Subject: Six-legged teaching robots for our vocational schools

Good morning,

We are the regional education authority. We are preparing a tender for 500 desktop walking robots a year, for courses in robotics and machine vision. We want a six-legged robot with 18 driven joints and a pan-and-tilt camera at its front. Pupils will program it, watch it walk and repair it.

Standing or walking, it must fit on a 600 x 600 mm bench area and be no more than 300 mm high. Pupils carry it, so 3.5 kg is the limit. It must walk with 0.3 kg of extra sensors on top, at 50 mm/s or faster, and lift its feet 20 mm to cross cable covers. The camera should turn 80 degrees to each side, 20 down and 50 up.

The schools already own the computers and cameras. The computer is a 100 x 80 mm board with M2.5 holes at 86 x 58 mm, a heat sink, two antenna leads and a 5.5 x 2.1 mm power jack for 5 V, 10 W. Its sockets lie along one long edge and must stay within reach. The camera is a 32 mm square USB board with holes 28 mm apart. A small status display should be readable from the side.

One charge must last a 45-minute lesson of walking. Charging is overnight, with the battery in place. One press must stop every joint and leave the computer running. A teacher must be able to disconnect the battery without tools, and change a leg with hand tools. The rooms are dry, at 10 to 35 °C.

The robots will be built by a sheet-metal shop with an assembly bench. It can pay for one small mould, but not for large ones, and it assembles by hand.

Kind regards,
Equipment Procurement, Vocational Schools

## Design

## What one leg has to carry

I plan for 3.0 kg of robot and 0.3 kg on the roof, so 32.4 N. At 50 mm/s it walks on alternate tripods, and the lone middle leg of a tripod is the worst placed.

With the feet 68 mm out from the lift axes, the middle foot stands 201 mm from the centre line and the two corner feet 137 mm. The middle foot carries 32.4 × 137 / (137 + 201) = 13.1 N. I size for 16 N, which covers a centre of mass 30 mm off the middle.

## Stance decides the servo

At the end of a 50 mm step the middle foot is 71 mm from its lift axis.

- Lift: 13.1 N × 0.071 m = 0.93 N m, or 1.13 N m at 16 N.
- Corner lift: the forward foot reaches 87 mm but carries only about 7.5 N, so 0.65 N m.
- Knee: the foot stays nearly under it. Without slip, the worst is standing on six legs, 5.4 N × 0.050 m = 0.27 N m.
- Swing: a foot slipping at friction 0.8 asks 13.1 × 0.8 × 0.122 = 1.28 N m, for part of a step.
- Slipping toward the body, it asks 0.93 + 13.1 × 0.8 × 0.099 = 1.97 N m of the lift and 0.18 + 13.1 × 0.8 × 0.143 = 1.68 N m of the knee.

One bus servo does all 18 joints: 3.4 N m stalled, and about a third of that, 1.15 N m, taken as steady. Its steel gears and two-sided mounting suit every leg joint, so the schools stock one kind of leg servo.

| Choice | Taken | Weighed against it | What decides |
|---|---|---|---|
| Walking stance | feet at 68 mm | feet at 113 mm, as when standing | 13.2 N × 0.113 = 1.5 N m, over the steady 1.15 |
| Servo | 3.4 N m stall | 2 N m class | a third is 0.67 N m, under 0.93 |
| Swing servo | upright in the chassis | in the moving hip | six more servos would swing with the legs, and the chassis would lose its six pillars |
| Knee servo | in the thigh | on the shin | its 58 g would swing with the foot, and a lead would cross the knee |
| Links | forks held on both sides | overhung on the horn | 16 N × 0.122 m over 52 mm is 38 N; over some 10 mm of output bearing it is 195 N |
| Structure | folded aluminium | moulded plastic | equal bending stiffness needs about three times the thickness, 6 mm for a 2 mm fork, and large moulds |

## Legs: 51, 72 and 135 mm

Two identical brackets, crossed and bolted back to back, make the hip. Lift and knee servos lie between two thigh plates. The knee housing is an empty fork, with the shin bolted under it.

Folded forks never come out exactly 52 mm wide. The horn's pilot therefore centres one arm, while the idler disc floats 1.4 mm in and 0.6 mm out on its stub. At stall each of the horn's four M2 screws carries 3.4 / (4 × 0.007) = 121 N. They bear in 2.1 mm holes drilled in a jig, which hold the link to 0.4 degrees.

Hips and knee housings are 2 mm thick. I estimate 0.4 and 0.8 of yield at stall, still to be tested. The other sheet is 1.5 mm.

## A chassis as deep as its servos

Tray and top plate clamp the 40 mm servos between them. The same depth takes the battery: 37 mm of pack, 1 mm of pad and 1 mm of strap leave 2.5 mm under the top plate. The pack rests on a belly cover under the 1.5 mm floor, so the depth there is 41.5 mm.

Four buffers stand under the tray, because a stopped robot sinks. Without them the hips' lowest screws, 8.1 mm below the floor, could come down on the bench and leave a finger no room. Each buffer is a foot like the legs' on a 25 mm sleeve, 34 mm in all, so 25.9 mm stay free under those screws; a finger needs 25. In walking the buffers pass 43.5 mm above the bench, clear of a 20 mm cable cover.

Above the top plate stand the expansion board, a USB hub, and the computer on a plate. A folded canopy covers them and stays open at the sides, so the computer's sockets are in reach. The display faces right, just outside the roof's edge.

## Camera head

Two 9 g servos give 90 degrees to each side, 25 down and 65 up. Hood and camera weigh about 35 g. Even if all of that sat at the lens front, 41 mm out, it would ask 0.035 × 9.81 × 0.041 = 0.014 N m, against a steady 0.07.

## Power, and the one-press stop

The pack gives 7.4 V, 9.9 Ah and 30 A. All leg servos at a third of their 3 A stall current draw 18 A. I estimate 6 A for walking and 1.8 A for computer and hub: 9.9 / 7.8 = 1.3 h.

The charger gives 2 A, so about 5 h plus the final taper. Its 3.5 mm jack cannot take the computer's plug.

The stop button stands in an opening in the nose. It cuts the supply of all 20 servos; the computer's converter branches off ahead of that rail. Each leg has its own current gauge, because three stalled servos would draw 9 A through plugs rated for 3 A.

## Leads across moving joints

One three-core lead serves each leg. It leaves over a wall of the tray, enters the swing servo, and goes on through an 11 mm hole in the hip. That hole passes the plug; a split grommet follows. A slack loop under the lift axis pays out for the motion. The camera's lead has its own loop behind the head.

## Pieces and how they are made

At 500 robots a year, laser cutting and folding need no tool for any one piece. Every bend has an inside radius of 1.5 mm, or 2 mm in the thick sheet. Holes near a fold are drilled after it.

| Piece | Material | Process | What it asks of the shape |
|---|---|---|---|
| Tray, top plate, belly cover, computer plate | aluminium 5052-H32, anodised | laser and bend | reliefs beside short bends, 4.2 mm holes for clinch nuts |
| Hip brackets, thigh sides, knee housings | the same | laser and bend, jig drilling | flats round the torque screws |
| Camera yoke and hood | the same | laser and bend | room for the punch between walls |
| Shin, nose, canopy, display bracket | aluminium 5052-H32, powder coated | laser and bend | slits wide enough for the coat |
| Foot | natural rubber on a threaded insert | moulding, the one small tool | a dome that parts at its flat face |
| Pivot bush | stainless steel 303 | turning | plain steps |
| Expansion board | FR4 | board assembly | an outline of 68 x 80 mm, with sockets at its edges |

Servos with horns and idlers, battery, hub, display, antennas, posts, buffer sleeves and fasteners are bought.

## Assembly and repair

1. Screw the four buffers under the tray, from inside. Centre and address the servos. Screw six to the tray and close it with the top plate.
2. Build each leg on the bench, slide it over its swing servo and screw it on. Fit the nose.
3. Strap the battery to its cover and close the belly.
4. Fit the boards, then the canopy with head and display. Join and strap the battery plugs.

A leg comes off with ten screws and one plug. The battery's plug pair lies strapped behind a floor window, and slack in both leads lets it come 60 mm out.

## Check against the brief

| Target | Verdict |
|---|---|
| 500 a year, no large moulds | met: one small mould, for the foot |
| 600 x 600 x 300 mm | met: about 465 x 513 x 257 standing, less across when walking |
| 3.5 kg | to be tested: 3.0 kg by estimate |
| Walk with 0.3 kg | to be tested: lift needs 0.93 N m of the steady 1.15, but a slipping foot briefly asks 1.28 of a swing servo, 1.68 of a knee and 1.97 of a lift |
| 50 mm/s, feet lifted 20 mm | planned gait 50 mm in 0.7 s, 71 mm/s, lifting 25 mm; to be tested |
| Camera 80 each side, 20 down, 50 up | met: 90, 25 and 65 |
| Schools' computer and camera, display | met: holes at 86 x 58 and 28 mm match, sockets at the open left side, display facing right |
| 45 minutes, overnight charge | about 75 minutes and 6 h by estimate; to be tested |
| One-press stop | to be tested on the finished board; the joints lose their drive but still move as the robot sinks, and the buyer must say whether that will do |
| Battery off without tools | met; changing the pack takes four screws |
| Leg changed with hand tools | met: ten screws and one plug |
| Dry rooms, 10 to 35 °C | no seals needed; the 5 V converter's temperature to be tested |

Trade-offs, and what stays open:

- The servos have no brakes, so the robot sinks when it is stopped, and could trap a pupil's fingers under the chassis. The buffers keep 25.9 mm free there, less what their rubber gives. Right under a buffer there is no such room, and its rubber dome can still pinch a finger with part of the robot's 32.4 N. Before release they must be tried, with the 0.3 kg on the roof. If the rubber gives more than 0.9 mm, the sleeves must be longer; against the pinch, wider and softer domes must be worked out.
- Driven links can pinch too: 3.4 N m is 85 N at 40 mm from a joint's axis. Guards or a torque limit are still to be designed.
- At 16 N the lift servo has only 2 % left below its steady torque, so software must keep the feet drawn in. That steady torque is my assumption: the maker's continuous rating must confirm it, or the stance must be closer still.
- A gripping foot can briefly take swing, lift and knee servos over their steady torque, though not to stall. Their heating over a 45-minute lesson must be worked out, and the step shortened if they get too hot.
- The stop is at the front, not on top.
- There are no foot switches, so the robot cannot feel the ground, and could walk off the bench onto someone's feet. That need is missed. Before release, sensing of the bench's edge must be added and tried, which halts the robot there with its servos still holding. Still to be worked out are the sensors, their places ahead of the feet in every walking direction, their leads to the board, and the distance in which a stride can halt.
- A worn foot can be changed only after its shin is unbolted, because the knee housing's floor covers the way to its screw.
- Each leg has 55 screws and nuts, which makes assembly slow.

The model does not yet have the sensing of the bench's edge.

design.py (build123d, millimetres) builds the pieces and their assembly, and ends with product, the parts list, where each made piece names the folder of its shop programs. Its other words: bodies: what moves as one, the first standing still; joins: how the copies of a body hold; joints: a tree, each at 0 in the pose drawn; flexible: thin and springy; cables: drawn only; order: each copy with the way it comes from, and how far; show: about six seconds of the product at work; carries: the load of its use; yearly: how many are made in a year; spec: the ratings, loads, sizes and flows of such a product; drives: what moves each axis; tools: tool points with their payload; balances: it walks, flies, swims or balances. Part 1 of 3:

FILE: design.py
"""Desktop hexapod: 18 bus servos in folded aluminium legs, and a pan-tilt camera on its nose. The nose points to -x."""

from collections import defaultdict
from math import acos, atan2, cos, degrees, dist, radians, sin, tan

from build123d import *


# Sheet, holes
T = BEND_R = 1.5  # every bend has an inside radius of one thickness
FORK_T = 2  # hip brackets and knee housings: at the servos' stall torque they reach 0.4 and 0.8 of yield
CORNER = T + BEND_R
RELIEF = 1.5  # notch beside a bend that would tear
M2, M25, M3 = 2, 2.5, 3
M2_CLEAR, M25_CLEAR, M3_CLEAR, CLINCH_HOLE = 2.2, 2.7, 3.2, 4.2
HORN_CLEAR, SETTING_CLEAR, THUMB_CLEAR = 2.4, 3.6, 4.5  # holes that must meet across bends
M2_FIT = 2.1  # drilled in a jig for the screws that carry a servo's torque: they bear in shear, and clock their link to 0.4 deg

# Skeleton and standing pose
HIP_X, HIP_Y, MID_Y, SPLAY = 100, 53, 82, 45
HIP_LENGTH = 51
KNEE_X, KNEE_Y = 63, 35  # from the lift axis: 72 long, 29 deg up
SHIN_LENGTH, SHIN_LEAN = 134.5, 18.5
FOOT_X, FOOT_R = 8, 9
SWING_RANGE, LIFT_RANGE, KNEE_RANGE = [-45, 45], [-119, 55], [-57, 73]
PAN_RANGE, TILT_RANGE = [-90, 90], [-25, 65]
WALK_REACH, STEP_LENGTH, STEP_HEIGHT = 68, 50, 25  # it walks with its feet drawn in to this far from the lift axes

# Leg servo, horn and idler
SERVO_FRONT, SERVO_BACK, SERVO_W, SERVO_H = 10, 30.5, 20, 40
SERVO_SEAMS = (11, -16)  # the metal middle lies between them, and holds the threads
SERVO_HOLES, SERVO_HOLE_Y = (27.5, 18), 7.5
BOSS_D, BOSS_H = 13, 1.5
CASE_SCREW_X, CASE_SCREW_HEAD, CASE_RECESS = 7.5, (3, 1.2), (4.5, 3)
SPLINE_D, SPLINE_ROOT, SPLINE_TEETH, SPLINE_PLAY, SPLINE_LEAD_IN = 5.9, 5.45, 25, 0.05, 6.5  # 25T servo spline
SHAFT_FOOT, SHAFT_END, CENTRE_DEPTH, SERVO_THREAD = 14, 24.8, 7, 6
SOCKET_W, SOCKET_H, SOCKET_DEPTH, SOCKET_Z, SOCKET_KEY, PLUG_OUT, PIN_PITCH = 8, 4.5, 4, -11.5, (3, 1), 2.5, 2  # JST PA, three pins
FORK = 26  # from the middle of a servo to the face of its horn
HORN_D, HORN_T, HORN_HUB, HORN_H, HORN_CIRCLE, HORN_EDGE = 20, 3, 10, 4.3, 14, 0.3
HUB_HOLE, IDLER_SIDE_HOLE = 7.5, 8
PILOT_H, PILOT_PLAY, FORK_GAP = 0.8, 0.06, 0.2  # the horn's pilot centres the fork, which passes pilot and idler with this gap
IDLER_BORE, IDLER_PLAY, IDLER_HUB, IDLER_H, IDLER_RECESS, IDLER_WELL = 5, 0.06, 8.5, 7.5, 6.5, 9
IDLER_IN, IDLER_OUT = 1.4, 0.6  # the idler floats on its stub: it gives way for the fork, and takes up the scatter of the fork's bends

# Hip bracket
HIP_W, HIP_BACK, HIP_FACET = 22, 13, 35
HIP_BOLTS, HIP_LEAD_HOLE = 14, 11  # the bare hole passes a bus plug, 9.2 over its corners
GROMMET_RIM, GROMMET_BORE, GROMMET_SLIT = (12.5, 1), 8, 0.4

# Thigh
LIFT_SERVO_ANGLE = 53
THIGH_EDGE, THIGH_END = 12, 8
RIDGE, BACK_SLOPE, BACK_LENGTH = (35, 49.5), 34, 38
KNEE_TAB, HIP_TAB, HIP_TAB_BEND, BACK_W = 19, 13, 28, 39
BACK_SLOT_W, BACK_SLOT_PITCH, BACK_SLOTS = 2, 9, (21, 29, 21)
THIGH_HOLE, THIGH_HOLE_D = (24.5, 29.5), 9
BELLY_END, BELLY_W, BELLY_OUT = 34, 38, 12.8
TIE_SLOT, TIE_GAP = (4.5, 1.5), 7
TIE_W, TIE_T = 2.5, 1

# Knee housing, shin, foot
KNEE_FRONT, KNEE_REAR, KNEE_TOP, KNEE_DROP, KNEE_FACE, KNEE_FACET = 21, 11, 11.5, 33.5, 15, 30
KNEE_SLOT, KNEE_SLOT_Y, FACET_SLOT, FACET_SLOT_Y = (32, 3), -11, (19, 3.5), -13
KNEE_FLOOR_NECK, KNEE_FLOOR_W = 13, 23  # the floor is folded from the front face
KNEE_FLOOR_REAR = 6  # the floor ends short of the cheeks, so that the knee's lead stays free when the leg is folded shut
SHIN_BOLTS, SHIN_TOP_TAB, WALL_TAB = ((12.5, 7.5), (-1.5, 9)), (12, 8.5), (12.5, 9.5)
SHIN_FRONT, SHIN_TOP_W, SHIN_FOOT_W, SHIN_FOLD, SHIN_GAP = 19.5, 15, 13.5, 84, 0.3
SHIN_WALL_TOP, SHIN_WALL_LOW, SHIN_WALL_END, SHIN_WALL_CUT = 22, 20, 18, 9
SHIN_SLOT, SHIN_SLOT_Y, WALL_SLOT, WALL_SLOT_AT = (62, 5), -91, (35, 3.5), (-18, 7.5)
SHIN_TOP_NECK, SHIN_FOOT_NECK, SHIN_FOOT_TAB = 7, 7, (13, 18)
DRIVER_HOLE = 6
INSERT_D, INSERT_L = 4, 5

# Chassis; heights count from the lift axes
TRAY_X, TRAY_Y, END_WALL, SIDE_WALL = 103, 60, 36, (20, 86)
WALL_TOP, FLANGE_W, FLANGE_DEPTH = 15.5, 40, 9.5
VENT, SIDE_VENTS, END_VENTS = (26, 4), (-15.5, 0, 15.5), (-10.5, 10.5)
FLANGE_SCREW_IN, SIDE_SCREWS, END_SCREWS = 8, 13, 8
LOBE_ROOT, LOBE_TIP, LOBE_Y = 18, 11, 72
PLATE_X, PLATE_Y, PLATE_CORNER, SPARE_HOLES = 101, 58, 20, 12.5
PLATE_TOP = SERVO_H / 2 + T
LEAD_WINDOW, LEAD_WINDOW_X, EDGE_LIP = (35, 52), -1.5, 0.8  # open behind the board, for the bus leads and the battery lead's plug
PLATE_WINDOW, PLATE_WINDOW_X, FLOOR_WINDOW, FLOOR_WINDOW_X = (40, 50), 48, (40, 62), -54  # for lightness, to lay the leads and to reach the battery's plug
LUG_W, LUG_TOP, LUG_SCREW_Y, LUG_SCREW_Z = 28, 36, 7.5, 31
BUFFERS = [(-86, 0), (86, 0), (28, -53.5), (28, 53.5)]  # beside the folded shins and the belly cover, and where a driver passes the tray's flanges
BUFFER_SLEEVE = (7, M3_CLEAR, 25)  # with a foot under it, it keeps a finger's room below the hips when the robot sinks

# Battery bay
BATTERY, BATTERY_X, CELL_R = (70, 56, 37), 35, 9
BAY, BELLY_COVER, BELLY_CORNER, BELLY_SCREWS = (78, 62), (86, 86), 13, (48, 73)
PAD, STRAP_W, STRAP_T = (60, 38, 1), 20, 1
END_TAB, END_PAD = (30, 11), (28, 9, 1)  # they hold the battery lengthwise
XT60, XT60_NOSE, XT60_KEY, XT60_GRIP = (15.6, 8.2, 18), (13.4, 6, 7.5), 2.5, (1, 0.3, 2)  # each half of an XT60 pair with its sheath
PAIR_X, PAIR_STRAP_W = -20, 10  # the pair lies strapped to the floor, behind the window

# Boards
PCB_T, POST_AF, STUD_L = 1.6, 5, 5
BOARD_POST, HUB_POST, COMPUTER_POST, COMPUTER_SPACER = 8, 17, 25, 5
POST_WASHER = (7, 1.6)
BOARD, BOARD_X, BOARD_HOLES, BOARD_R = (68, 80), -48.5, (49, 58), 3
BOARD_AHEAD = 6  # the board's middle lies this far ahead of its holes', behind the nose
BUS_ROWS, BUS_Y, BUS_PITCH = (24.6, 4.2), -7.6, 11.2  # sockets on the expansion board, from the middle of its holes
POWER_IN, POWER_PITCH, BOARD_USB_X = (5, 17.6), 7.2, -9  # XT60
SUPPLY_OUT, PAN_OUT, TILT_OUT, DISPLAY_OUT = (0, -34), (16, -27.4), (16, -31.3), (14.5, 36.5)
SERVO_PLUG_PITCH, SERVO_PLUG_TOP = 2.54, 16.5  # the standard three-way servo plug, on its header
CHARGE_JACK, JACK_PEGS, JACK_PEG_D = (-33.4, 35.3), (3.15, -1.85), 1  # DC jack 3.5 x 1.35: the charger's plug fits no other socket of the robot
STOP_X = -27.6  # the stop button's pins; its cap stands flush in the spider's body
MICRO_USB, MICRO_USB_MOUTH = (7.5, 6, 3), (6.9, 4, 1.9, 1.5)  # micro USB type B
BRIDGE_PLUG, BRIDGE_PLUG_AHEAD, BRIDGE_PLUG_RIBS = (18, 8, 8), 5.5, (0.5, 0.5, 1.2)
POST_Y, FRONT_POST_X, HUB_FRONT_X, REAR_POST_X = 35, -16, 21, 70
HUB, HUB_PORTS, HUB_INPUT_X, HUB_FACE = (57, 80), (35, 56), 32, 41
SHELF = (96, 80)
SHELF_WINDOW = (68, 54)
COMPUTER, COMPUTER_AT, COMPUTER_HOLE_Y = (100, 80), (30, -12), 23  # Jetson Nano carrier, holes 86 x 58
MODULE, MODULE_AT, MODULE_Z = (70, 45, 1.2), (-6, 15), 8.5
SINK, SINK_BASE, SINK_FINS, FIN_T = (59, 39, 17), 3, 9, 1.4
SINK_SCREWS, HEADER_AT, HEADER_H = (34, 23.5), (46, 6), 8.5
CARD, CARD_AT, CARD_Z, CARD_IN = (30, 22, 0.8), (2, 17), 1.5, 3  # M.2 2230
USB_STACK, USB_MOUTH, USB_PITCH, USB_TONGUE, USB_IN = (14.5, 17, 15.5), (12.5, 12, 5), 8.4, (11.3, 8.6, 2.4), 9  # USB type A
PLUG_BODY, PLUG_TAIL = (14.5, 11, 7), 14
BARREL, BARREL_Z, BARREL_GRIP = (5.5, 9), 6.5, (9, 12)  # DC plug 5.5 x 2.1
PLUG_GRIP = 0.03
USB_X, VIDEO_X, NETWORK_X, JACK_X, MICRO_X, PORT_OUT = (25, 42), 6.5, 59.5, -9.5, 73, 1
BOARD_Z = PLATE_TOP + BOARD_POST
SHELF_Z = BOARD_Z + PCB_T + HUB_POST
COMPUTER_Z = SHELF_Z + T + COMPUTER_SPACER

# Leads; a flat one has its thickness, and a bend's radius counts in diameters
BUS_CORE, SUPPLY_CORE, POWER_CORE = 1.6, 1.8, 3.4  # single cores in silicone: AWG 22, 20 and 14
USB_LEAD, FLAT_LEAD, LEAD_BEND, POWER_BEND = 2.4, 1.1, 4, 3.2
POWER_DROP_X, PACK_LEAD_Y, POWER_LANE_Z, POWER_LOOP = -2.5, -22, -7, (-54, 51.5)  # each loop lets its plug come 60 mm out of the floor's window
BUS_LAY = 0.95  # a bus lead's three loose cores lie this far from its middle
BUS_LEAD = BUS_CORE + 2 * BUS_LAY
HIP_LOOP, HEAD_LOOP_Y = (8.5, 12, 20), 18  # slack for the joints' whole range
DROP_X, LANE_Y, LANE_Z, GAP_Z, UNDER_SHELF, UNDER_DECK, UNDER_ROOF = (-11, -6.5), 42, 10, 17.7, 45.5, 55, 86

# Nose
DECK_Z = 60.5
NOSE_X, NOSE_LEAN, NOSE_FLANGE = -88.5, 18, 12
NOSE_TOP_W, NOSE_WIDEST, NOSE_CHIN = 45.5, (47, 27.5), (35, 39)
NOSE_FOOT_Y, NOSE_FOOT_W, NOSE_SCREW_X, NOSE_FOOT_END = 16.5, 9, -79.5, -75.5
SPIDER = [(0, 8), (5, 11), (5, 17.5), (11.5, 21.5), (11.5, 30), (0, 36)]
SPIDER_LEGS = [[(19, 5.5), (19.5, 8.5), (16, 12.5), (17, 17), (24, 22), (24.5, 34)], [(14, 6.5), (14.5, 9.5), (11.5, 13), (12.5, 17.5), (19.5, 23), (20, 31.5)]]
SPIDER_SLIT = 1.2  # wide enough to stay open under the powder coat
THUMB_X, THUMB_Y, THUMB_D, THUMB_H = -81.5, 41, 10, 6

# Canopy
DECK_FRONT, CANOPY_W, SCREEN_X, SCREEN_ANGLE = -87.5, 51, -23, 58
DECK_WINDOW, DECK_WINDOW_X, DECK_NOTCH = (16, 54), -36, (9, 34)
PAN_LEAD_WINDOW, PAN_LEAD_WINDOW_AT = (8, 5), (-67, -17)
DECK_HOLES = [(-68, 26.5), (-68, 31.5), (-60, 26.5), (-60, 31.5), (-50, 31.5), (-29, 31.5)]  # on each side
SCREEN_SLOT, SCREEN_SLOT_AT = (73, 12.5), 15
ROOF_Z, ROOF_CORNER_X, REAR_X, REAR_W, REAR_FOOT = 92.5, 93, 105.5, 20, 23
ROOF_WINDOW, ROOF_WINDOW_AT, ROOF_VENT, ROOF_VENT_Y, ROOF_VENT_PITCH, ROOF_VENTS = (42, 11), (42, -16.5), (41, 1.5), 9.5, 4.3, 7
ROOF_HOLES = [(11, 37), (11, 25), (11, -6), (11, -37), (12, -46), (77, -46), (27, -46), (60, -35), (59, 30), (24, 37), (68, -33), (71, 22), (94, -25), (86, 10), (86, -10), (98, 10), (98, -10)]
REAR_SLOT_W, REAR_SLOT_LOW, REAR_SLOTS = 3, 57, ((-12.5, 17), (0, 27), (12.5, 17))
WING_TOP, WING_LOW, WING_W, WING_CUT, WING_ANGLE = 85, 45, 29, 10, 24
ANTENNA_OUT, ANTENNA_Z, ANTENNA_ROLL, ANTENNA_HOLE = 9, 74.5, 6, 6.5
SMA_D, SMA_PITCH, SMA_L, SMA_AF, SMA_NUT = 6.35, 0.706, 10, 8, 2  # RP-SMA, 1/4-36
ANTENNA_D, ANTENNA_TIP_D, ANTENNA_ELBOW, ANTENNA_L = 9.5, 7.5, 30, 83  # both alike

# Display
DISPLAY_X, DISPLAY_Y, DISPLAY_Z, DISPLAY_W, DISPLAY_LOW, DISPLAY_IN = 57.5, 62, 77, 55, 66, 40
DISPLAY_WINDOW, DISPLAY_HOLES, DISPLAY_BOARD = (36, 13), (42, 12), (47, 17)
DISPLAY_GLASS = (30, 11.5, 1.5)  # 0.91 inch OLED panel
SPACER_D, SPACER_L = 4, 3  # display and camera boards stand off their sheets
DISPLAY_SCREWS, DISPLAY_SCREW_Y = (38, 67), 46

# Camera head
PAN_X, TILT_X, TILT_Z = -69, -79, 99.5
MICRO_L, MICRO_W, MICRO_OFFSET, MICRO_LUGS, MICRO_HOLES = 23, 12, 5.5, 32, 28  # 9 g servo
MICRO_BELOW, MICRO_LUG_T, MICRO_TOP, MICRO_TURRET, MICRO_SHAFT_D, MICRO_SHAFT_TOP = 16, 2.5, 7.5, 12.5, 4.8, 15
MICRO_SEAT, MICRO_PLAY = 13, 0.6
MICRO_SPLINE_ROOT, MICRO_TEETH = 4.4, 21  # 21T servo spline
ARM_HUB, ARM_TIP, ARM_REACH = 7, 5, 13.5
TILT_ARM_SCREWS, PAN_ARM_SCREWS = (8.5, ARM_REACH), (-ARM_REACH, ARM_REACH)
YOKE_FRONT, YOKE_REAR, YOKE_R, YOKE_LEFT, YOKE_SHOULDER, TILT_SERVO_SLANT = -18, 12, 12, 18.5, 17, 45
HOOD_FRONT, HOOD_TOP, HOOD_BROW, HOOD_REAR, HOOD_CHIN = 25, 24.5, 7, 15, 16.5
HOOD_W, HOOD_ROOF_W, HOOD_EAVE = 22.5, 18, 55
CHEEK = [(17, 11), (7.5, 3.5), (21, -22), (-5, -22), (-13, -12), (-13, 5)]
CHEEK_NECK, CHEEK_HOLE = (1, 16.5), (7, -13.5)
CAMERA, CAMERA_HOLES, LENS_HOLDER, LENS_D, LENS_OUT = 32, 28, 14, 14, 17.5  # M12 lens
HOLDER_EARS, LENS_RING, LENS_KNURLS = (23, 4, 6), 4, 36
BUSH_FLANGE, BUSH_FLANGE_T = 10, 1
BUSH_D, BUSH_PLAY, BUSH_END_PLAY, THRUST_WASHER = 7, 0.1, 0.5, (12, 7.4, 2)  # the bush's end bears on 21 mm2 of the yoke

HIP_Z = FOOT_R - KNEE_Y + SHIN_LENGTH * cos(radians(SHIN_LEAN)) - FOOT_X * sin(radians(SHIN_LEAN))
DECK_TOP = DECK_Z + T
YOKE_Z = DECK_TOP + MICRO_SEAT
YOKE_RIGHT = HOOD_W - T - MICRO_SEAT
BUSH_L = HOOD_W - YOKE_LEFT + BUSH_END_PLAY
LEGS = {
    "left front": (-HIP_X, -HIP_Y, 180 + SPLAY), "left middle": (0, -MID_Y, 270), "left rear": (HIP_X, -HIP_Y, 360 - SPLAY),
    "right front": (-HIP_X, HIP_Y, 180 - SPLAY), "right middle": (0, MID_Y, 90), "right rear": (HIP_X, HIP_Y, SPLAY),
}
UP = (Align.CENTER, Align.CENTER, Align.MIN)
DOWN = (Align.CENTER, Align.CENTER, Align.MAX)
ONWARD = (Align.CENTER, Align.MIN)


# ---------------------------------------------------------------- sketch and sheet metal features


def polar(length, angle, start=(0, 0)):
    return start[0] + length * cos(radians(angle)), start[1] + length * sin(radians(angle))


def grid(width, depth, x=0, y=0):
    return [(x + i * width / 2, y + j * depth / 2) for i in (-1, 1) for j in (-1, 1)]


def mirrored(corners):
    """The corners of a right half, and after them those of the left."""
    return [*corners, *((-x, *rest) for x, *rest in reversed(corners) if x)]


def quartered(corners):
    """The corners of the first quadrant, carried all round."""
    return mirrored([*((x, -y, *r) for x, y, *r in reversed(corners)), *corners])


def outline(corners):
    """A face through corners (x, y), or (x, y, radius) where they are rounded."""
    with BuildSketch() as shape:
        Polygon(*[c[:2] for c in corners], align=None)
        for x, y, *radius in corners:
            if radius:
                fillet(shape.vertices().sort_by_distance((x, y, 0))[0], radius[0])
    return shape.sketch


def setback(angle, radius=CORNER):
    """From the sharp corner of a fold to where its radius begins."""
    return radius * tan(radians(angle / 2))


def bend_frame(face, a, b, angle, t):
    """The place of the edge a-b, and the height of the bend's axis over it."""
    edge = face.location * Pos((a[0] + b[0]) / 2, (a[1] + b[1]) / 2) * Rot(0, 0, degrees(atan2(b[1] - a[1], b[0] - a[0])))
    return edge, 2 * t if angle > 0 else -t


def beyond_bend(face, a, b, angle, t=T):
    """The plane of the flat that follows a bend: x runs from a to b about their middle, y away from the bend."""
    edge, height = bend_frame(face, a, b, angle, t)
    return Plane(edge * Pos(0, 0, height) * Rot(angle, 0, 0) * Pos(0, 0, -height))


def bend(face, a, b, angle, t=T):
    """Edge flange: bends the sheet that lies on face, right of its edge a-b, toward +z by angle. Gives the next flat's plane."""
    edge, height = bend_frame(face, a, b, angle, t)
    with BuildSketch(Plane(edge * Rot(90, 0, 0))) as section:
        Rectangle(dist(a, b), t, align=ONWARD)
    revolve(section.sketch, Axis((edge * Pos(0, 0, height)).position, Plane(edge).x_dir * (1 if angle > 0 else -1)), abs(angle))
    return beyond_bend(face, a, b, angle, t)


def seen_on(face, spots):
    """Points of the piece, in the coordinates of one of its flats."""
    return [tuple(face.to_local_coords(Vector(*spot)))[:2] for spot in spots]


def holes(spots, diameter):
    with BuildSketch() as pattern:
        with Locations(*spots):
            Circle(diameter / 2)
    add(pattern.sketch, mode=Mode.SUBTRACT)


def slot(at, size, angle=0):
    with BuildSketch() as shape:
        with Locations(at):
            SlotOverall(*size, rotation=angle)
    add(shape.sketch, mode=Mode.SUBTRACT)


def window(at, size, angle=0, radius=1):
    with BuildSketch() as shape:
        with Locations(at):
            RectangleRounded(*size, radius, rotation=angle)
    add(shape.sketch, mode=Mode.SUBTRACT)


def horn_screws(x=0, y=0):
    return [polar(HORN_CIRCLE / 2, angle, (x, y)) for angle in range(0, 360, 90)]


def fork_holes(x, y, on_horn):
    """The horn's side of a fork fits its pilot and screws; the idler's side has room for the scatter of the bends."""
    holes([(x, y)], HUB_HOLE if on_horn else IDLER_SIDE_HOLE)
    holes(horn_screws(x, y), M2_FIT if on_horn else HORN_CLEAR)


def servo_screws(x, y, heading, rows=SERVO_HOLES[:1]):
    """The screws of a servo whose axis stands at x, y and whose output end points along heading."""
    return [polar(side * SERVO_HOLE_Y, heading + 90, polar(-back, heading, (x, y))) for back in rows for side in (-1, 1)]


def spline(play=0, tip=SPLINE_D, root=SPLINE_ROOT, teeth=SPLINE_TEETH):
    return [polar(((root if k % 2 else tip) + play) / 2, k * 180 / teeth) for k in range(2 * teeth)]


# ---------------------------------------------------------------- legs


HIP_BACK_FACE = Plane((HIP_LENGTH / 2, 0, 0), x_dir=(0, 0, 1), z_dir=(-1, 0, 0))
KNEE_FRONT_FACE = Plane((KNEE_FRONT, 0, 0), x_dir=(0, 0, 1), z_dir=(-1, 0, 0))
SHIN_WEB = Plane((SHIN_FRONT, 0, 0), x_dir=(0, 0, 1), z_dir=(-1, 0, 0))


def make_hip_bracket():
    """A fork about z. Two of them, crossed and back to back, make a hip."""
    t, first, second = FORK_T, setback(HIP_FACET, 2 * FORK_T), setback(90 - HIP_FACET, 2 * FORK_T)
    half, edge, slant = HIP_W / 2, HIP_BACK - first, (FORK + t - HIP_BACK) / cos(radians(HIP_FACET))
    facet_length, reach = slant - first - second, HIP_LENGTH / 2 - slant * sin(radians(HIP_FACET)) - second
    with BuildPart() as bracket:
        with BuildSketch(HIP_BACK_FACE):
            Rectangle(2 * edge, HIP_W)
            holes([(0, 0)], HIP_LEAD_HOLE)
            holes(grid(HIP_BOLTS, HIP_BOLTS), M2_CLEAR)
        extrude(amount=t)
        for side in (1, -1):
            facet = bend(HIP_BACK_FACE, (side * edge, side * half), (side * edge, -side * half), HIP_FACET, t)
            with BuildSketch(facet):
                Rectangle(HIP_W, facet_length, align=ONWARD)
            extrude(amount=t)
            arm = bend(facet, (-half, facet_length), (half, facet_length), 90 - HIP_FACET, t)
            with BuildSketch(arm):
                Rectangle(HIP_W, reach, align=ONWARD)
                with Locations((0, reach)):
                    Circle(half)
                fork_holes(0, reach, side > 0)
            extrude(amount=t)
    return bracket.part


def by_lift_servo(along, across):
    return polar(across, LIFT_SERVO_ANGLE + 90, polar(along, LIFT_SERVO_ANGLE))


THIGH_SCREWS = servo_screws(0, 0, LIFT_SERVO_ANGLE + 180) + servo_screws(KNEE_X, KNEE_Y, 0)
BACK_FLAT = BACK_LENGTH - setback(BACK_SLOPE) - setback(HIP_TAB_BEND)
BACK_HIGH = polar(-setback(BACK_SLOPE), BACK_SLOPE, polar(CORNER, BACK_SLOPE - 90, RIDGE))
BACK_LOW = polar(-BACK_FLAT, BACK_SLOPE, BACK_HIGH)
TIE_AT = (THIGH_END + BELLY_END) / 2


def thigh_outline(lower_edge):
    """The side of a thigh, with the lift axis at the origin; lower_edge runs along the lift servo."""
    crotch = (KNEE_Y - THIGH_EDGE + THIGH_EDGE * cos(radians(LIFT_SERVO_ANGLE))) / sin(radians(LIFT_SERVO_ANGLE))
    end = KNEE_X - THIGH_END
    return outline([
        *lower_edge, (*by_lift_servo(crotch, -THIGH_EDGE), 1), (end, KNEE_Y - THIGH_EDGE, 1.5), (end, BACK_HIGH[1], 1.5),
        BACK_HIGH, BACK_LOW, (*by_lift_servo(THIGH_END, SERVO_W / 2 + 0.5), 1.5),
    ])


def make_thigh_cover():
    """The side on the servos' output faces, with the slotted back and its two tabs."""
    side, half = Plane.XY.offset(SERVO_H / 2), BACK_FLAT / 2
    with BuildPart() as cover:
        with BuildSketch(side):
            add(thigh_outline([(*by_lift_servo(THIGH_END, -THIGH_EDGE), 1.5)]))
            holes([THIGH_HOLE], THIGH_HOLE_D)
            holes(THIGH_SCREWS, M2_FIT)
        extrude(amount=T)
        back = bend(side, BACK_LOW, BACK_HIGH, -90)
        with BuildSketch(back):
            Rectangle(BACK_FLAT, BACK_W, align=ONWARD)
            for k, length in enumerate(BACK_SLOTS, -1):
                slot((0, SERVO_H / 2 - BEND_R + k * BACK_SLOT_PITCH), (length, BACK_SLOT_W))
        extrude(amount=T)
        for a, b, angle, length in (((half, BACK_W), (half, 0), BACK_SLOPE, KNEE_TAB), ((-half, 0), (-half, BACK_W), HIP_TAB_BEND, HIP_TAB)):
            with BuildSketch(bend(back, a, b, -angle)):
                add(outline(mirrored([(BACK_W / 2, 0), (BACK_W / 2, length, 1.5)])))
            extrude(amount=T)
    return cover.part


def make_thigh_plate():
    """The side on the idler faces, with the flange that carries the knee's lead."""
    side, edge = Plane.XY.offset(-SERVO_H / 2 - T), CORNER - BELLY_OUT
    a, b = by_lift_servo(BELLY_END, edge), by_lift_servo(THIGH_END, edge)
    notch = [(*by_lift_servo(along, edge + RELIEF), 0.6) for along in (BELLY_END, BELLY_END + RELIEF)]
    with BuildPart() as plate:
        with BuildSketch(side):
            add(thigh_outline([b, a, *notch, by_lift_servo(BELLY_END + RELIEF, -THIGH_EDGE)]))
            holes([THIGH_HOLE], THIGH_HOLE_D)
            holes(THIGH_SCREWS, M2_FIT)
        extrude(amount=T)
        with BuildSketch(bend(side, a, b, 90)):
            add(outline(mirrored([(dist(a, b) / 2, 0), (dist(a, b) / 2, BELLY_W, 1.5)])))
            for way in (-1, 1):
                slot((0, SERVO_H / 2 - BEND_R + way * TIE_GAP / 2), TIE_SLOT)
        extrude(amount=T)
    return plate.part


def make_knee_housing():
    """The knee axis is z, and the shin runs down -y. The front face carries the facets with their cheeks, and the floor that takes the shin."""
    t, first, second = FORK_T, setback(KNEE_FACET, 2 * FORK_T), setback(90 - KNEE_FACET, 2 * FORK_T)
    edge, low, slant = KNEE_FACE - first, 2 * t - KNEE_DROP, (FORK + t - KNEE_FACE) / cos(radians(KNEE_FACET))
    facet_length, cheek_front = slant - first - second, KNEE_FRONT - slant * sin(radians(KNEE_FACET)) - second
    front, notch, depth = KNEE_FRONT_FACE, low + t / 2, KNEE_FRONT - 2 * t + KNEE_FLOOR_REAR
    middle = (KNEE_TOP + notch) / 2
    top, bottom = middle - KNEE_TOP, middle + KNEE_DROP
    with BuildPart() as housing:
        facet = bend(front, (edge, KNEE_TOP), (edge, notch), KNEE_FACET, t)
        with BuildSketch(facet):
            add(outline([(top, 0), (-top, 0), (-top, t / 2), (bottom, t / 2), (bottom, facet_length), (top, facet_length)]))
            slot((middle - FACET_SLOT_Y, facet_length / 2), FACET_SLOT)
        extrude(amount=t)
        bend(facet, (top, facet_length), (bottom, facet_length), 90 - KNEE_FACET, t)
        mirror(about=Plane.XY)
        for z in (FORK, -FORK - t):
            with BuildSketch(Plane.XY.offset(z)):
                add(outline([(cheek_front, KNEE_TOP), (-KNEE_REAR, KNEE_TOP, KNEE_REAR), (-KNEE_REAR, -KNEE_DROP, 2), (cheek_front, -KNEE_DROP)]))
                fork_holes(0, 0, z > 0)
            extrude(amount=t)
        with BuildSketch(front):
            add(outline(mirrored([(KNEE_FLOOR_NECK, low), (KNEE_FLOOR_NECK, notch, 0.7), (edge, notch), (edge, KNEE_TOP)])))
            slot((0, KNEE_SLOT_Y), KNEE_SLOT, 90)
        extrude(amount=t)
        floor = bend(front, (KNEE_FLOOR_NECK, low), (-KNEE_FLOOR_NECK, low), 90, t)
        with BuildSketch(floor):
            add(outline(mirrored([(KNEE_FLOOR_NECK, 0), (KNEE_FLOOR_NECK, t, 1), (KNEE_FLOOR_W, 4 * t, 2), (KNEE_FLOOR_W, depth, 2)])))
            holes(seen_on(floor, [(x, 0, side * z) for x, z in SHIN_BOLTS for side in (-1, 1)]), SETTING_CLEAR)
        extrude(amount=t)
    return housing.part


def make_shin():
    """A tapered channel in the knee housing's frame. Tabs of the web and of both walls take the bolts, and a fourth one the foot."""
    web, (front_bolt, rear_bolt) = SHIN_WEB, SHIN_BOLTS
    a = (SHIN_TOP_W - setback(SHIN_FOLD), -KNEE_DROP - T - SHIN_GAP)  # the fold ends under the walls' tabs, so that the punch passes them
    b = (SHIN_FOOT_W - setback(SHIN_FOLD), T + SHIN_GAP - SHIN_LENGTH)
    half, top, low, axis = dist(a, b) / 2, -KNEE_DROP - CORNER, CORNER - SHIN_LENGTH, SHIN_FRONT - CORNER - FOOT_X
    with BuildPart() as shin:
        wall = bend(web, a, b, SHIN_FOLD)
        level = top - CORNER * wall.z_dir.Y - wall.origin.Y  # the wall leans, and its tab lies level
        near, far = (((level - v * wall.y_dir.Y) / wall.x_dir.Y, v) for v in (SHIN_WALL_TOP - WALL_TAB[0], SHIN_WALL_TOP))
        notch = [(near[0] + T / 2, near[1], 0.6), (near[0] + T / 2, near[1] - RELIEF, 0.6), (-half - T, near[1] - RELIEF), (-half - T, 0)]
        with BuildSketch(wall):
            add(outline([(-half, 0), (half, 0), (half, SHIN_WALL_END, 1), (half - SHIN_WALL_CUT, SHIN_WALL_LOW), far, near, *notch]))
            slot(WALL_SLOT_AT, WALL_SLOT)
        extrude(amount=T)
        tab = bend(wall, near, far, wall.z_dir.get_angle(Vector(0, -1, 0)))
        with BuildSketch(tab):
            add(outline(mirrored([(dist(near, far) / 2, 0), (dist(near, far) / 2, WALL_TAB[1], 2)])))
            holes(seen_on(tab, [(rear_bolt[0], -KNEE_DROP, rear_bolt[1])]), M3_CLEAR)
        extrude(amount=T)
        mirror(about=Plane.XY)
        with BuildSketch(web):
            add(outline(mirrored([
                (SHIN_FOOT_NECK, low), (SHIN_FOOT_NECK, low + RELIEF, 0.6), (SHIN_FOOT_NECK + RELIEF, low + RELIEF, 0.6), (SHIN_FOOT_NECK + RELIEF, b[1]), b,
                a, (a[0], a[1] + T), (SHIN_TOP_NECK + RELIEF, a[1] + T), (SHIN_TOP_NECK + RELIEF, top - RELIEF, 0.6), (SHIN_TOP_NECK, top - RELIEF, 0.6), (SHIN_TOP_NECK, top),
            ])))
            slot((0, SHIN_SLOT_Y), SHIN_SLOT, 90)
        extrude(amount=T)
        with BuildSketch(bend(web, (-SHIN_TOP_NECK, top), (SHIN_TOP_NECK, top), 90)):
            wide, long = SHIN_TOP_TAB
            add(outline(mirrored([(SHIN_TOP_NECK, 0), (wide, 0, 1), (wide, long, 2)])))
            holes([(side * front_bolt[1], SHIN_FRONT - CORNER - front_bolt[0]) for side in (-1, 1)], M3_CLEAR)
            holes([(0, axis)], DRIVER_HOLE)
        extrude(amount=T)
        with BuildSketch(bend(web, (SHIN_FOOT_NECK, low), (-SHIN_FOOT_NECK, low), 90)):
            wide, long = SHIN_FOOT_TAB
            add(outline(mirrored([(SHIN_FOOT_NECK, 0), (wide, 0, 1), (wide, long, 2)])))
            holes([(0, axis)], M3_CLEAR)
        extrude(amount=T)
    return shin.part


def make_foot():
    """A rubber dome, moulded over its insert."""
    with BuildPart() as foot:
        with BuildSketch(Plane.XZ):
            Circle(FOOT_R)
            Rectangle(FOOT_R, FOOT_R, align=(Align.MIN, Align.MAX), mode=Mode.INTERSECT)
        revolve(axis=Axis.Z)
        Cylinder(INSERT_D / 2, INSERT_L, align=DOWN, mode=Mode.SUBTRACT)
    return foot.part


# ---------------------------------------------------------------- chassis

SWING_TOP_SCREWS = [spot for leg in LEGS.values() for spot in servo_screws(*leg, SERVO_HOLES)]
SWING_LOW_SCREWS = [spot for leg in LEGS.values() for spot in servo_screws(*leg)]
SIDE_WALL_X = sum(SIDE_WALL) / 2
FLANGE_SCREWS = [spot for way in (-1, 1) for spot in grid(2 * (SIDE_WALL_X + way * SIDE_SCREWS), 2 * (TRAY_Y - FLANGE_SCREW_IN))] + grid(2 * (TRAY_X - FLANGE_SCREW_IN), 2 * END_SCREWS)
BELLY_SPOTS = grid(*BELLY_SCREWS, BATTERY_X)
BOARD_SPOTS = grid(*BOARD_HOLES, BOARD_X)
FRONT_POSTS, HUB_FRONT_POSTS, REAR_POSTS = ([(x, -POST_Y), (x, POST_Y)] for x in (FRONT_POST_X, HUB_FRONT_X, REAR_POST_X))
COMPUTER_SPOTS = [(x, y) for y in (-POST_Y, COMPUTER_HOLE_Y) for x in (FRONT_POST_X, REAR_POST_X)]
NOSE_SPOTS = [(NOSE_SCREW_X, side * NOSE_FOOT_Y) for side in (-1, 1)]
PLATE_NUTS = BOARD_SPOTS + FRONT_POSTS + HUB_FRONT_POSTS + REAR_POSTS + NOSE_SPOTS


def make_chassis_tray():
    """The floor, with six slotted walls between the swing servos."""
    floor, x, y = Plane.XY.offset(-PLATE_TOP), TRAY_X - CORNER, TRAY_Y - CORNER
    near, far = SIDE_WALL
    start = PLATE_TOP - CORNER
    shoulder, height = start + WALL_TOP, start + SERVO_H / 2 - CORNER
    walls = [((s * x, s * END_WALL), (s * x, -s * END_WALL), END_VENTS, END_SCREWS) for s in (1, -1)]
    walls += [((s * a, s * y), (s * b, s * y), SIDE_VENTS, SIDE_SCREWS) for s in (1, -1) for a, b in ((near, far), (-far, -near))]
    with BuildPart() as tray:
        with BuildSketch(floor):
            add(outline(quartered([(x, END_WALL), (far, y), (near, y), (near, y - 2, 0.8), (LOBE_ROOT, y - 2, 0.8), (LOBE_ROOT, TRAY_Y, 2), (LOBE_TIP, LOBE_Y, 2)])))
            window((BATTERY_X, 0), BAY, radius=3)
            window((FLOOR_WINDOW_X, 0), FLOOR_WINDOW, radius=8)
            for side in (-1, 1):
                slot((PAIR_X + side * (XT60[0] / 2 + STRAP_T), 0), (PAIR_STRAP_W + 3, 2 * STRAP_T), 90)
            holes(SWING_LOW_SCREWS, M2_CLEAR)
            holes(BELLY_SPOTS, CLINCH_HOLE)
            holes(BUFFERS, M3_CLEAR)
        extrude(amount=T)
        for a, b, vents, screw in walls:
            wall, half = bend(floor, a, b, 90), dist(a, b) / 2
            with BuildSketch(wall):
                add(outline(mirrored([(half, 0), (half, shoulder, 1.5), (FLANGE_W / 2, shoulder, 0.8), (FLANGE_W / 2, height)])))
                for along in vents:
                    slot((along, start), VENT, 90)
            extrude(amount=T)
            with BuildSketch(bend(wall, (-FLANGE_W / 2, height), (FLANGE_W / 2, height), 90)):
                add(outline(mirrored([(FLANGE_W / 2, 0), (FLANGE_W / 2, FLANGE_DEPTH, 2)])))
                holes([(side * screw, FLANGE_SCREW_IN - CORNER) for side in (-1, 1)], CLINCH_HOLE)
            extrude(amount=T)
    return tray.part


def make_top_plate():
    face, lug_x, half = Plane.XY.offset(SERVO_H / 2), REAR_X - CORNER, LUG_W / 2
    start = SERVO_H / 2 + CORNER
    with BuildPart() as plate:
        with BuildSketch(face):
            add(outline(quartered([(PLATE_X, PLATE_Y - PLATE_CORNER, 2), (PLATE_X - PLATE_CORNER, PLATE_Y, 2), (SIDE_WALL[0], PLATE_Y, 2), (LOBE_TIP, LOBE_Y, 2)])))
            add(outline([(PLATE_X, -half), (lug_x, -half), (lug_x, half), (PLATE_X, half)]))
            window((LEAD_WINDOW_X, 0), LEAD_WINDOW, radius=4)
            window((PLATE_WINDOW_X, 0), PLATE_WINDOW, radius=8)
            holes(SWING_TOP_SCREWS + [spot for leg in LEGS.values() for spot in servo_screws(*leg, [SPARE_HOLES])], M2_CLEAR)
            holes(FLANGE_SCREWS, M3_CLEAR)  # room for the scatter of two bends
            holes(PLATE_NUTS, CLINCH_HOLE)
        extrude(amount=T)
        with BuildSketch(bend(face, (lug_x, half), (lug_x, -half), 90)):
            add(outline(mirrored([(half, 0), (half, LUG_TOP - start, 3)])))
            holes([(side * LUG_SCREW_Y, LUG_SCREW_Z - start) for side in (-1, 1)], CLINCH_HOLE)
        extrude(amount=T)
    return plate.part


BATTERY_END = BATTERY[0] / 2 + END_PAD[2]


def make_belly_cover():
    """It carries the battery, between two tabs and under a strap."""
    x, y, root, half = BELLY_COVER[0] / 2, BELLY_COVER[1] / 2, BATTERY_END - BEND_R, END_TAB[0] / 2
    notch = [(root, half), (root - RELIEF, half, 0.7), (root - RELIEF, half + RELIEF, 0.7), (x, half + RELIEF, 1)]
    with BuildPart() as cover:
        with BuildSketch():
            add(outline(quartered([*notch, (x, y - BELLY_CORNER, 3), (x - BELLY_CORNER, y, 3)])))
            holes(grid(*BELLY_SCREWS), M3_CLEAR)
            for side in (-1, 1):
                slot((0, side * (BATTERY[1] / 2 + STRAP_T)), (STRAP_W + 3, 2 * STRAP_T))
        extrude(amount=T)
        for side in (-1, 1):
            with BuildSketch(bend(Plane.XY, (side * root, side * half), (side * root, -side * half), 90)):
                add(outline(mirrored([(half, 0), (half, END_TAB[1], 2)])))
            extrude(amount=T)
    return cover.part


SHELF_X = (FRONT_POST_X + REAR_POST_X) / 2


def make_computer_plate():
    with BuildPart() as plate:
        with BuildSketch():
            RectangleRounded(*SHELF, 4)
            window((0, 0), SHELF_WINDOW, radius=4)
            holes([(x - SHELF_X, y) for x, y in FRONT_POSTS + HUB_FRONT_POSTS[1:] + REAR_POSTS], M25_CLEAR)
            holes([(x - SHELF_X, y) for x, y in COMPUTER_SPOTS[2:]], CLINCH_HOLE)
        extrude(amount=T)
    return plate.part


def make_expansion_board():
    with BuildPart() as board:
        with BuildSketch():
            with Locations((-BOARD_AHEAD, 0)):
                RectangleRounded(*BOARD, BOARD_R)
            holes(grid(*BOARD_HOLES), M25_CLEAR)
            holes([polar(peg, 90, CHARGE_JACK) for peg in JACK_PEGS], JACK_PEG_D)
        extrude(amount=PCB_T)
    return board.part


# ---------------------------------------------------------------- nose, canopy, display bracket


NOSE_FACE = Plane((NOSE_X, 0, DECK_Z), x_dir=(0, -1, 0), z_dir=(cos(radians(NOSE_LEAN)), 0, -sin(radians(NOSE_LEAN))))


def make_nose():
    """The face with the spider, a flange under the deck and two feet."""
    face, top = NOSE_FACE, setback(90 - NOSE_LEAN)
    low = (DECK_Z - PLATE_TOP) / cos(radians(NOSE_LEAN)) - setback(90 + NOSE_LEAN)
    heel = NOSE_X - (DECK_Z - PLATE_TOP) * tan(radians(NOSE_LEAN)) + setback(90 + NOSE_LEAN)
    inner, outer, chin = NOSE_FOOT_Y - NOSE_FOOT_W / 2, NOSE_FOOT_Y + NOSE_FOOT_W / 2, NOSE_CHIN[1]
    notch = low - RELIEF / 2 - 0.1
    with BuildPart() as nose:
        with BuildSketch(face):
            add(outline(mirrored([
                (NOSE_TOP_W, top), (*NOSE_WIDEST, 2), (*NOSE_CHIN, 2), (outer + RELIEF, chin), (outer + RELIEF, notch, 0.7), (outer, notch, 0.7), (outer, low),
                (inner, low), (inner, notch, 0.7), (inner - RELIEF, notch, 0.7), (inner - RELIEF, chin),
            ])))
            add(outline(mirrored(SPIDER)), mode=Mode.SUBTRACT)
            for leg in SPIDER_LEGS:
                for side in (-1, 1):
                    with BuildLine(mode=Mode.PRIVATE) as line:
                        FilletPolyline(*[(side * x, y) for x, y in leg], radius=SPIDER_SLIT)
                    SlotArc(line.wire(), SPIDER_SLIT, mode=Mode.SUBTRACT)
        extrude(amount=T)
        with BuildSketch(bend(face, (NOSE_TOP_W, top), (-NOSE_TOP_W, top), 90 - NOSE_LEAN)):
            add(outline(mirrored([(NOSE_TOP_W, 0), (NOSE_TOP_W, NOSE_FLANGE - top, 2)])))
            holes([(side * THUMB_Y, THUMB_X - NOSE_X - top) for side in (-1, 1)], CLINCH_HOLE)
            for side in (-1, 1):  # the driver's way to the feet
                slot((side * NOSE_FOOT_Y, NOSE_SCREW_X - NOSE_X - top + DRIVER_HOLE / 2), (2 * DRIVER_HOLE, DRIVER_HOLE), 90)
        extrude(amount=T)
        for a, b in ((inner, outer), (-outer, -inner)):
            with BuildSketch(bend(face, (a, low), (b, low), 90 + NOSE_LEAN)):
                add(outline(mirrored([(NOSE_FOOT_W / 2, 0), (NOSE_FOOT_W / 2, NOSE_FOOT_END - heel, 2)])))
                holes([(0, NOSE_SCREW_X - heel)], M25_CLEAR)
            extrude(amount=T)
    return nose.part


def micro_screws(x, y, heading):
    """The lug screws of a camera servo whose output stands at x, y and whose case runs along heading."""
    return [polar(MICRO_OFFSET + side * MICRO_HOLES / 2, heading, (x, y)) for side in (-1, 1)]


def micro_seat(x, y, heading):
    window(polar(MICRO_OFFSET, heading, (x, y)), (MICRO_L + MICRO_PLAY, MICRO_W + MICRO_PLAY), heading, 0.8)
    holes(micro_screws(x, y, heading), M2_CLEAR)


ROOF = Plane.XY.offset(ROOF_Z)
REAR_BEND = ((REAR_X - BEND_R, REAR_W), (REAR_X - BEND_R, -REAR_W), -90)
REAR_TOP = ROOF_Z - BEND_R


def wing_bend(side):
    ends = [(side * REAR_W, REAR_TOP - z) for z in (WING_LOW, WING_TOP)]
    return beyond_bend(ROOF, *REAR_BEND), *ends[::side], -WING_ANGLE


def antenna_spot(side):
    return side * (ANTENNA_Z - (WING_TOP + WING_LOW) / 2), ANTENNA_OUT


def make_canopy():
    """Deck, screen, roof, and the rear panel with its two antenna wings."""
    deck, foot = Plane.XY.offset(DECK_Z), SCREEN_X - setback(SCREEN_ANGLE, BEND_R)
    rise, run = polar(CORNER + BEND_R, SCREEN_ANGLE)
    screen_length = (ROOF_Z - DECK_Z - CORNER - BEND_R + rise) / sin(radians(SCREEN_ANGLE))
    brow, half = foot + run + screen_length * cos(radians(SCREEN_ANGLE)), (WING_TOP - WING_LOW) / 2
    with BuildPart() as canopy:
        with BuildSketch(deck):
            add(outline([(DECK_FRONT, NOSE_TOP_W, 2), (DECK_FRONT, -NOSE_TOP_W, 2), (foot, -CANOPY_W), (foot, CANOPY_W)]))
            holes([(THUMB_X, side * THUMB_Y) for side in (-1, 1)], THUMB_CLEAR)
            holes([(x, side * y) for x, y in DECK_HOLES for side in (-1, 1)], M2_CLEAR)
            micro_seat(PAN_X, 0, 90)
            window(PAN_LEAD_WINDOW_AT, PAN_LEAD_WINDOW)
            window((DECK_WINDOW_X, 0), DECK_WINDOW, radius=2)
            window((DECK_WINDOW_X - DECK_WINDOW[0] / 2, 0), (2 * DECK_NOTCH[0], DECK_NOTCH[1]), radius=2)
        extrude(amount=T)
        screen = bend(deck, (foot, CANOPY_W), (foot, -CANOPY_W), SCREEN_ANGLE)
        with BuildSketch(screen):
            Rectangle(2 * CANOPY_W, screen_length, align=ONWARD)
            slot((0, SCREEN_SLOT_AT), SCREEN_SLOT)
        extrude(amount=T)
        bend(screen, (-CANOPY_W, screen_length), (CANOPY_W, screen_length), -SCREEN_ANGLE)
        with BuildSketch(ROOF):
            add(outline([(brow, CANOPY_W), (brow, -CANOPY_W), (ROOF_CORNER_X, -CANOPY_W, 2), REAR_BEND[1], REAR_BEND[0], (ROOF_CORNER_X, CANOPY_W, 2)]))
            window(ROOF_WINDOW_AT, ROOF_WINDOW)
            for k in range(ROOF_VENTS):
                slot((ROOF_WINDOW_AT[0], ROOF_VENT_Y + (k - ROOF_VENTS // 2) * ROOF_VENT_PITCH), ROOF_VENT)
            holes(ROOF_HOLES, M25_CLEAR)
            holes([(x, DISPLAY_SCREW_Y) for x in DISPLAY_SCREWS], M3_CLEAR)
        extrude(amount=T)
        with BuildSketch(bend(ROOF, *REAR_BEND)):
            add(outline(mirrored([(REAR_W, 0), (REAR_W, REAR_TOP - REAR_FOOT, 1.5)])))
            for y, length in REAR_SLOTS:
                slot((y, REAR_TOP - REAR_SLOT_LOW - length / 2), (length, REAR_SLOT_W), 90)
            holes([(side * LUG_SCREW_Y, REAR_TOP - LUG_SCREW_Z) for side in (-1, 1)], SETTING_CLEAR)
        extrude(amount=T)
        for side in (1, -1):
            with BuildSketch(bend(*wing_bend(side))):
                add(outline(mirrored([(half, 0), (half, WING_W - WING_CUT, 2), (half - WING_CUT, WING_W, 2)])))
                holes([antenna_spot(side)], ANTENNA_HOLE)
            extrude(amount=T)
    return canopy.part


def make_display_bracket():
    top, half, edge = Plane.XY.offset(ROOF_Z - T), DISPLAY_W / 2, DISPLAY_Y - CORNER
    start = ROOF_Z - CORNER
    with BuildPart() as bracket:
        with BuildSketch(top):
            add(outline(mirrored([(half, DISPLAY_IN, 2), (half, edge)])))
            holes([(x - DISPLAY_X, DISPLAY_SCREW_Y) for x in DISPLAY_SCREWS], CLINCH_HOLE)
        extrude(amount=T)
        with BuildSketch(bend(top, (-half, edge), (half, edge), -90)):
            add(outline(mirrored([(half, 0), (half, start - DISPLAY_LOW, 2)])))
            window((0, start - DISPLAY_Z), DISPLAY_WINDOW)
            holes(grid(*DISPLAY_HOLES, 0, start - DISPLAY_Z), M2_CLEAR)
        extrude(amount=T)
    return bracket.part


# ---------------------------------------------------------------- camera head

PIVOT = (TILT_X - PAN_X, TILT_Z - YOKE_Z)
TILT_ARM_HEADING = 235

def make_camera_yoke():
    """Stands on the pan axis; the right wall carries the tilt servo, the left one the pivot."""
    right, left = YOKE_RIGHT - CORNER, CORNER - YOKE_LEFT
    with BuildPart() as yoke:
        with BuildSketch():
            add(outline([(YOKE_FRONT, left), (YOKE_REAR, left), (YOKE_REAR, right), (YOKE_FRONT, right)]))
            with Locations((ARM_REACH - 1, 0)):
                RectangleRounded(10, ARM_HUB, 2)  # tail under the arm's rear screw
            holes([(0, 0)], HUB_HOLE)
            holes([(reach, 0) for reach in PAN_ARM_SCREWS], M2_CLEAR)
        extrude(amount=T)
        bend(Plane.XY, (YOKE_FRONT, right), (YOKE_REAR, right), 90)
        bend(Plane.XY, (YOKE_REAR, left), (YOKE_FRONT, left), 90)
        for y in (YOKE_RIGHT, T - YOKE_LEFT):
            with BuildSketch(Plane.XZ.offset(-y)):
                with Locations(PIVOT):
                    Circle(YOKE_R)
                shoulder = [(YOKE_REAR, YOKE_SHOULDER, 2), polar(YOKE_R, 55, PIVOT)] if y > 0 else [polar(YOKE_R, 30, PIVOT)]
                add(outline([(YOKE_FRONT, CORNER), (YOKE_REAR, CORNER), *shoulder, polar(YOKE_R, 190, PIVOT)]))
                if y > 0:
                    micro_seat(*PIVOT, -TILT_SERVO_SLANT)
                else:
                    holes([PIVOT], SETTING_CLEAR)  # the bush is set in line with the servo, then clamped
            extrude(amount=T)
    return yoke.part


def make_camera_hood():
    """Camera plate, brow, roof and two cheeks; the tilt axis is y."""
    roof, half = Plane.XY.offset(HOOD_TOP - T), HOOD_ROOF_W - setback(HOOD_EAVE)
    front = HOOD_BROW - HOOD_FRONT + setback(45)
    slant = (HOOD_W - HOOD_ROOF_W) / cos(radians(HOOD_EAVE))
    eave_length = slant - setback(HOOD_EAVE) - setback(90 - HOOD_EAVE)
    cheek_top = HOOD_TOP - slant * sin(radians(HOOD_EAVE)) - setback(90 - HOOD_EAVE)
    brow_length = HOOD_BROW / sin(radians(45)) - 2 * setback(45)
    middle, plate_top = (front + HOOD_REAR) / 2, HOOD_TOP - HOOD_BROW - setback(45)
    neck = [(x - middle, eave_length) for x in CHEEK_NECK]
    with BuildPart() as hood:
        eave = bend(roof, (front, half), (HOOD_REAR, half), -HOOD_EAVE)
        with BuildSketch(eave):
            add(outline([(front - middle, 0), (HOOD_REAR - middle, 0), *neck[::-1]]))
        extrude(amount=T)
        bend(eave, *neck, HOOD_EAVE - 90)
        with BuildSketch(Plane.XZ.offset(-HOOD_W)):
            add(outline([*((x, cheek_top) for x in CHEEK_NECK), *((*corner, 1) for corner in CHEEK)]))
        extrude(amount=T)
        mirror(about=Plane.XZ)
        with BuildSketch(Plane.XZ):
            Circle(HUB_HOLE / 2)
            with Locations(CHEEK_HOLE):
                Circle(CLINCH_HOLE / 2)
            with Locations(*[polar(reach, TILT_ARM_HEADING) for reach in TILT_ARM_SCREWS]):
                Circle(M2_CLEAR / 2)
        extrude(amount=-HOOD_W, mode=Mode.SUBTRACT)
        with BuildSketch(Plane.XZ):
            Circle(BUSH_D / 2)
        extrude(amount=HOOD_W, mode=Mode.SUBTRACT)
        with BuildSketch(roof):
            add(outline([(front, -half), (HOOD_REAR, -half), (HOOD_REAR, half), (front, half)]))
        extrude(amount=T)
        brow = bend(roof, (front, -half), (front, half), -45)
        with BuildSketch(brow):
            add(outline(mirrored([(half, 0), (HOOD_ROOF_W, brow_length)])))
        extrude(amount=T)
        with BuildSketch(bend(brow, (-HOOD_ROOF_W, brow_length), (HOOD_ROOF_W, brow_length), -45)):
            add(outline(mirrored([(HOOD_ROOF_W, 0), (HOOD_ROOF_W, plate_top + HOOD_CHIN, 2)])))
            window((0, plate_top), (LENS_HOLDER + 1, LENS_HOLDER + 1))
            slot((0, plate_top), (HOLDER_EARS[0] + 1, HOLDER_EARS[1] + 1))
            holes(grid(CAMERA_HOLES, CAMERA_HOLES, 0, plate_top), M2_CLEAR)
        extrude(amount=T)
    return hood.part


def make_pivot_bush():
    with BuildPart() as bush:
        Cylinder(BUSH_FLANGE / 2, BUSH_FLANGE_T, align=DOWN)
        Cylinder((BUSH_D - BUSH_PLAY) / 2, BUSH_FLANGE_T + BUSH_L, align=DOWN)
        ends = bush.edges().filter_by(GeomType.CIRCLE).sort_by(Axis.Z)
        chamfer([ends[0], ends[-1]], HORN_EDGE)
        Hole(M3_CLEAR / 2)
    return bush.part


# ---------------------------------------------------------------- bought units

SERVO_SOCKETS = {"end": Pos(SERVO_FRONT, 0, SOCKET_Z), "left": Pos(0, SERVO_W / 2, SOCKET_Z) * Rot(0, 0, 90), "right": Pos(0, -SERVO_W / 2, SOCKET_Z) * Rot(0, 0, -90)}
BOSS_TOP, FORK_SHIFT = SERVO_H / 2 + BOSS_H, PILOT_H + FORK_GAP
STUB_END, WELL_FLOOR = FORK - IDLER_IN, FORK - IDLER_H - IDLER_IN


def make_leg_servo():
    """The three-part case, with its two front screws, the idler's steel stub in its well, and three keyed bus sockets."""
    corners, seat = [(CASE_SCREW_X, side * SERVO_HOLE_Y) for side in (-1, 1)], SERVO_H / 2 - CASE_RECESS[1]
    with BuildPart() as case:
        with BuildSketch() as plan:
            with Locations(((SERVO_FRONT - SERVO_BACK) / 2, 0)):
                Rectangle(SERVO_FRONT + SERVO_BACK, SERVO_W)
            chamfer(plan.vertices(), 1.5)
        extrude(amount=SERVO_H / 2, both=True)
        chamfer(case.edges().filter_by(Axis.Z, reverse=True), 0.5)
        with BuildSketch(*[Plane.XY.offset(z) for z in SERVO_SEAMS]):
            add(plan.sketch)
            add(offset(plan.sketch, -0.3, kind=Kind.INTERSECTION, mode=Mode.PRIVATE), mode=Mode.SUBTRACT)
        extrude(amount=0.4, mode=Mode.SUBTRACT)
        with BuildSketch(Plane.XY.offset(seat)):
            with Locations(*[(x + CASE_RECESS[0] / 2, y + side * CASE_RECESS[0] / 2) for side, (x, y) in zip((-1, 1), corners)]):
                RectangleRounded(2 * CASE_RECESS[0], 2 * CASE_RECESS[0], CASE_RECESS[0] / 2)
        extrude(amount=CASE_RECESS[1], mode=Mode.SUBTRACT)
        with Locations(*[(*corner, seat) for corner in corners]):
            Cylinder(CASE_SCREW_HEAD[0] / 2, CASE_SCREW_HEAD[1], align=UP)
        Cylinder(BOSS_D / 2, BOSS_TOP, align=UP)
        with Locations((0, 0, -WELL_FLOOR)):
            Cylinder(IDLER_WELL / 2, SERVO_H / 2 - WELL_FLOOR, align=DOWN, mode=Mode.SUBTRACT)
        Cylinder((IDLER_BORE - IDLER_PLAY) / 2, STUB_END, align=DOWN)
        with Locations((0, 0, BOSS_TOP)):
            Hole((SPLINE_D + 0.1) / 2, BOSS_TOP - SHAFT_FOOT)
        with Locations((0, 0, -STUB_END)):
            Hole(M3 / 2, CENTRE_DEPTH)
        for side, seam in zip((1, -1), SERVO_SEAMS):
            with Locations(*[(x, y, side * SERVO_H / 2) for x, y in servo_screws(0, 0, 0, SERVO_HOLES)]):
                Hole(M2_FIT / 2, SERVO_H / 2 - abs(seam))
                Hole(M2 / 2, SERVO_H / 2 - abs(seam) + SERVO_THREAD)
        with Locations(*SERVO_SOCKETS.values()):
            Box(2 * SOCKET_DEPTH, SOCKET_W, SOCKET_H, mode=Mode.SUBTRACT)
            Box(2 * SOCKET_DEPTH, SOCKET_KEY[0], SOCKET_H / 2 + SOCKET_KEY[1], align=DOWN, mode=Mode.SUBTRACT)
    return case.part


def horn_blank(hub, height):
    """Disc and hub of horn and idler; the fork lies on z = 0."""
    with BuildPart() as blank:
        Cylinder(HORN_D / 2, HORN_T, align=DOWN)
        Cylinder(hub / 2, height, align=DOWN)
        chamfer(blank.edges().filter_by(GeomType.CIRCLE).group_by(SortBy.RADIUS)[-1], HORN_EDGE)
        with Locations(*horn_screws()):
            Hole(M2 / 2)
    return blank.part


def make_drive_horn():
    with BuildPart() as horn:
        add(horn_blank(HORN_HUB, HORN_H))
        Cylinder((HUB_HOLE - PILOT_PLAY) / 2, PILOT_H, align=UP)
        chamfer(horn.edges().sort_by(Axis.Z)[-1], HORN_EDGE)
        Hole(M3_CLEAR / 2)
        with BuildSketch(Plane.XY.offset(SHAFT_END - FORK)):
            Polygon(*spline(SPLINE_PLAY), align=None)
        extrude(amount=-HORN_H, mode=Mode.SUBTRACT)
        with Locations((0, 0, -HORN_H)):
            Cone(SPLINE_LEAD_IN / 2, 0, SPLINE_LEAD_IN / 2, align=UP, mode=Mode.SUBTRACT)
    return horn.part


def make_idler_disc():
    """Acetal, greased on its steel stub. The centre screw's head stands clear of it, and only keeps it from being lost."""
    with BuildPart() as idler:
        add(horn_blank(IDLER_HUB, IDLER_H))
        Hole(IDLER_BORE / 2)
        chamfer(idler.edges().filter_by(GeomType.CIRCLE).group_by(Axis.Z)[0], HORN_EDGE)
        Hole(IDLER_RECESS / 2, IDLER_IN + IDLER_OUT)
    return idler.part
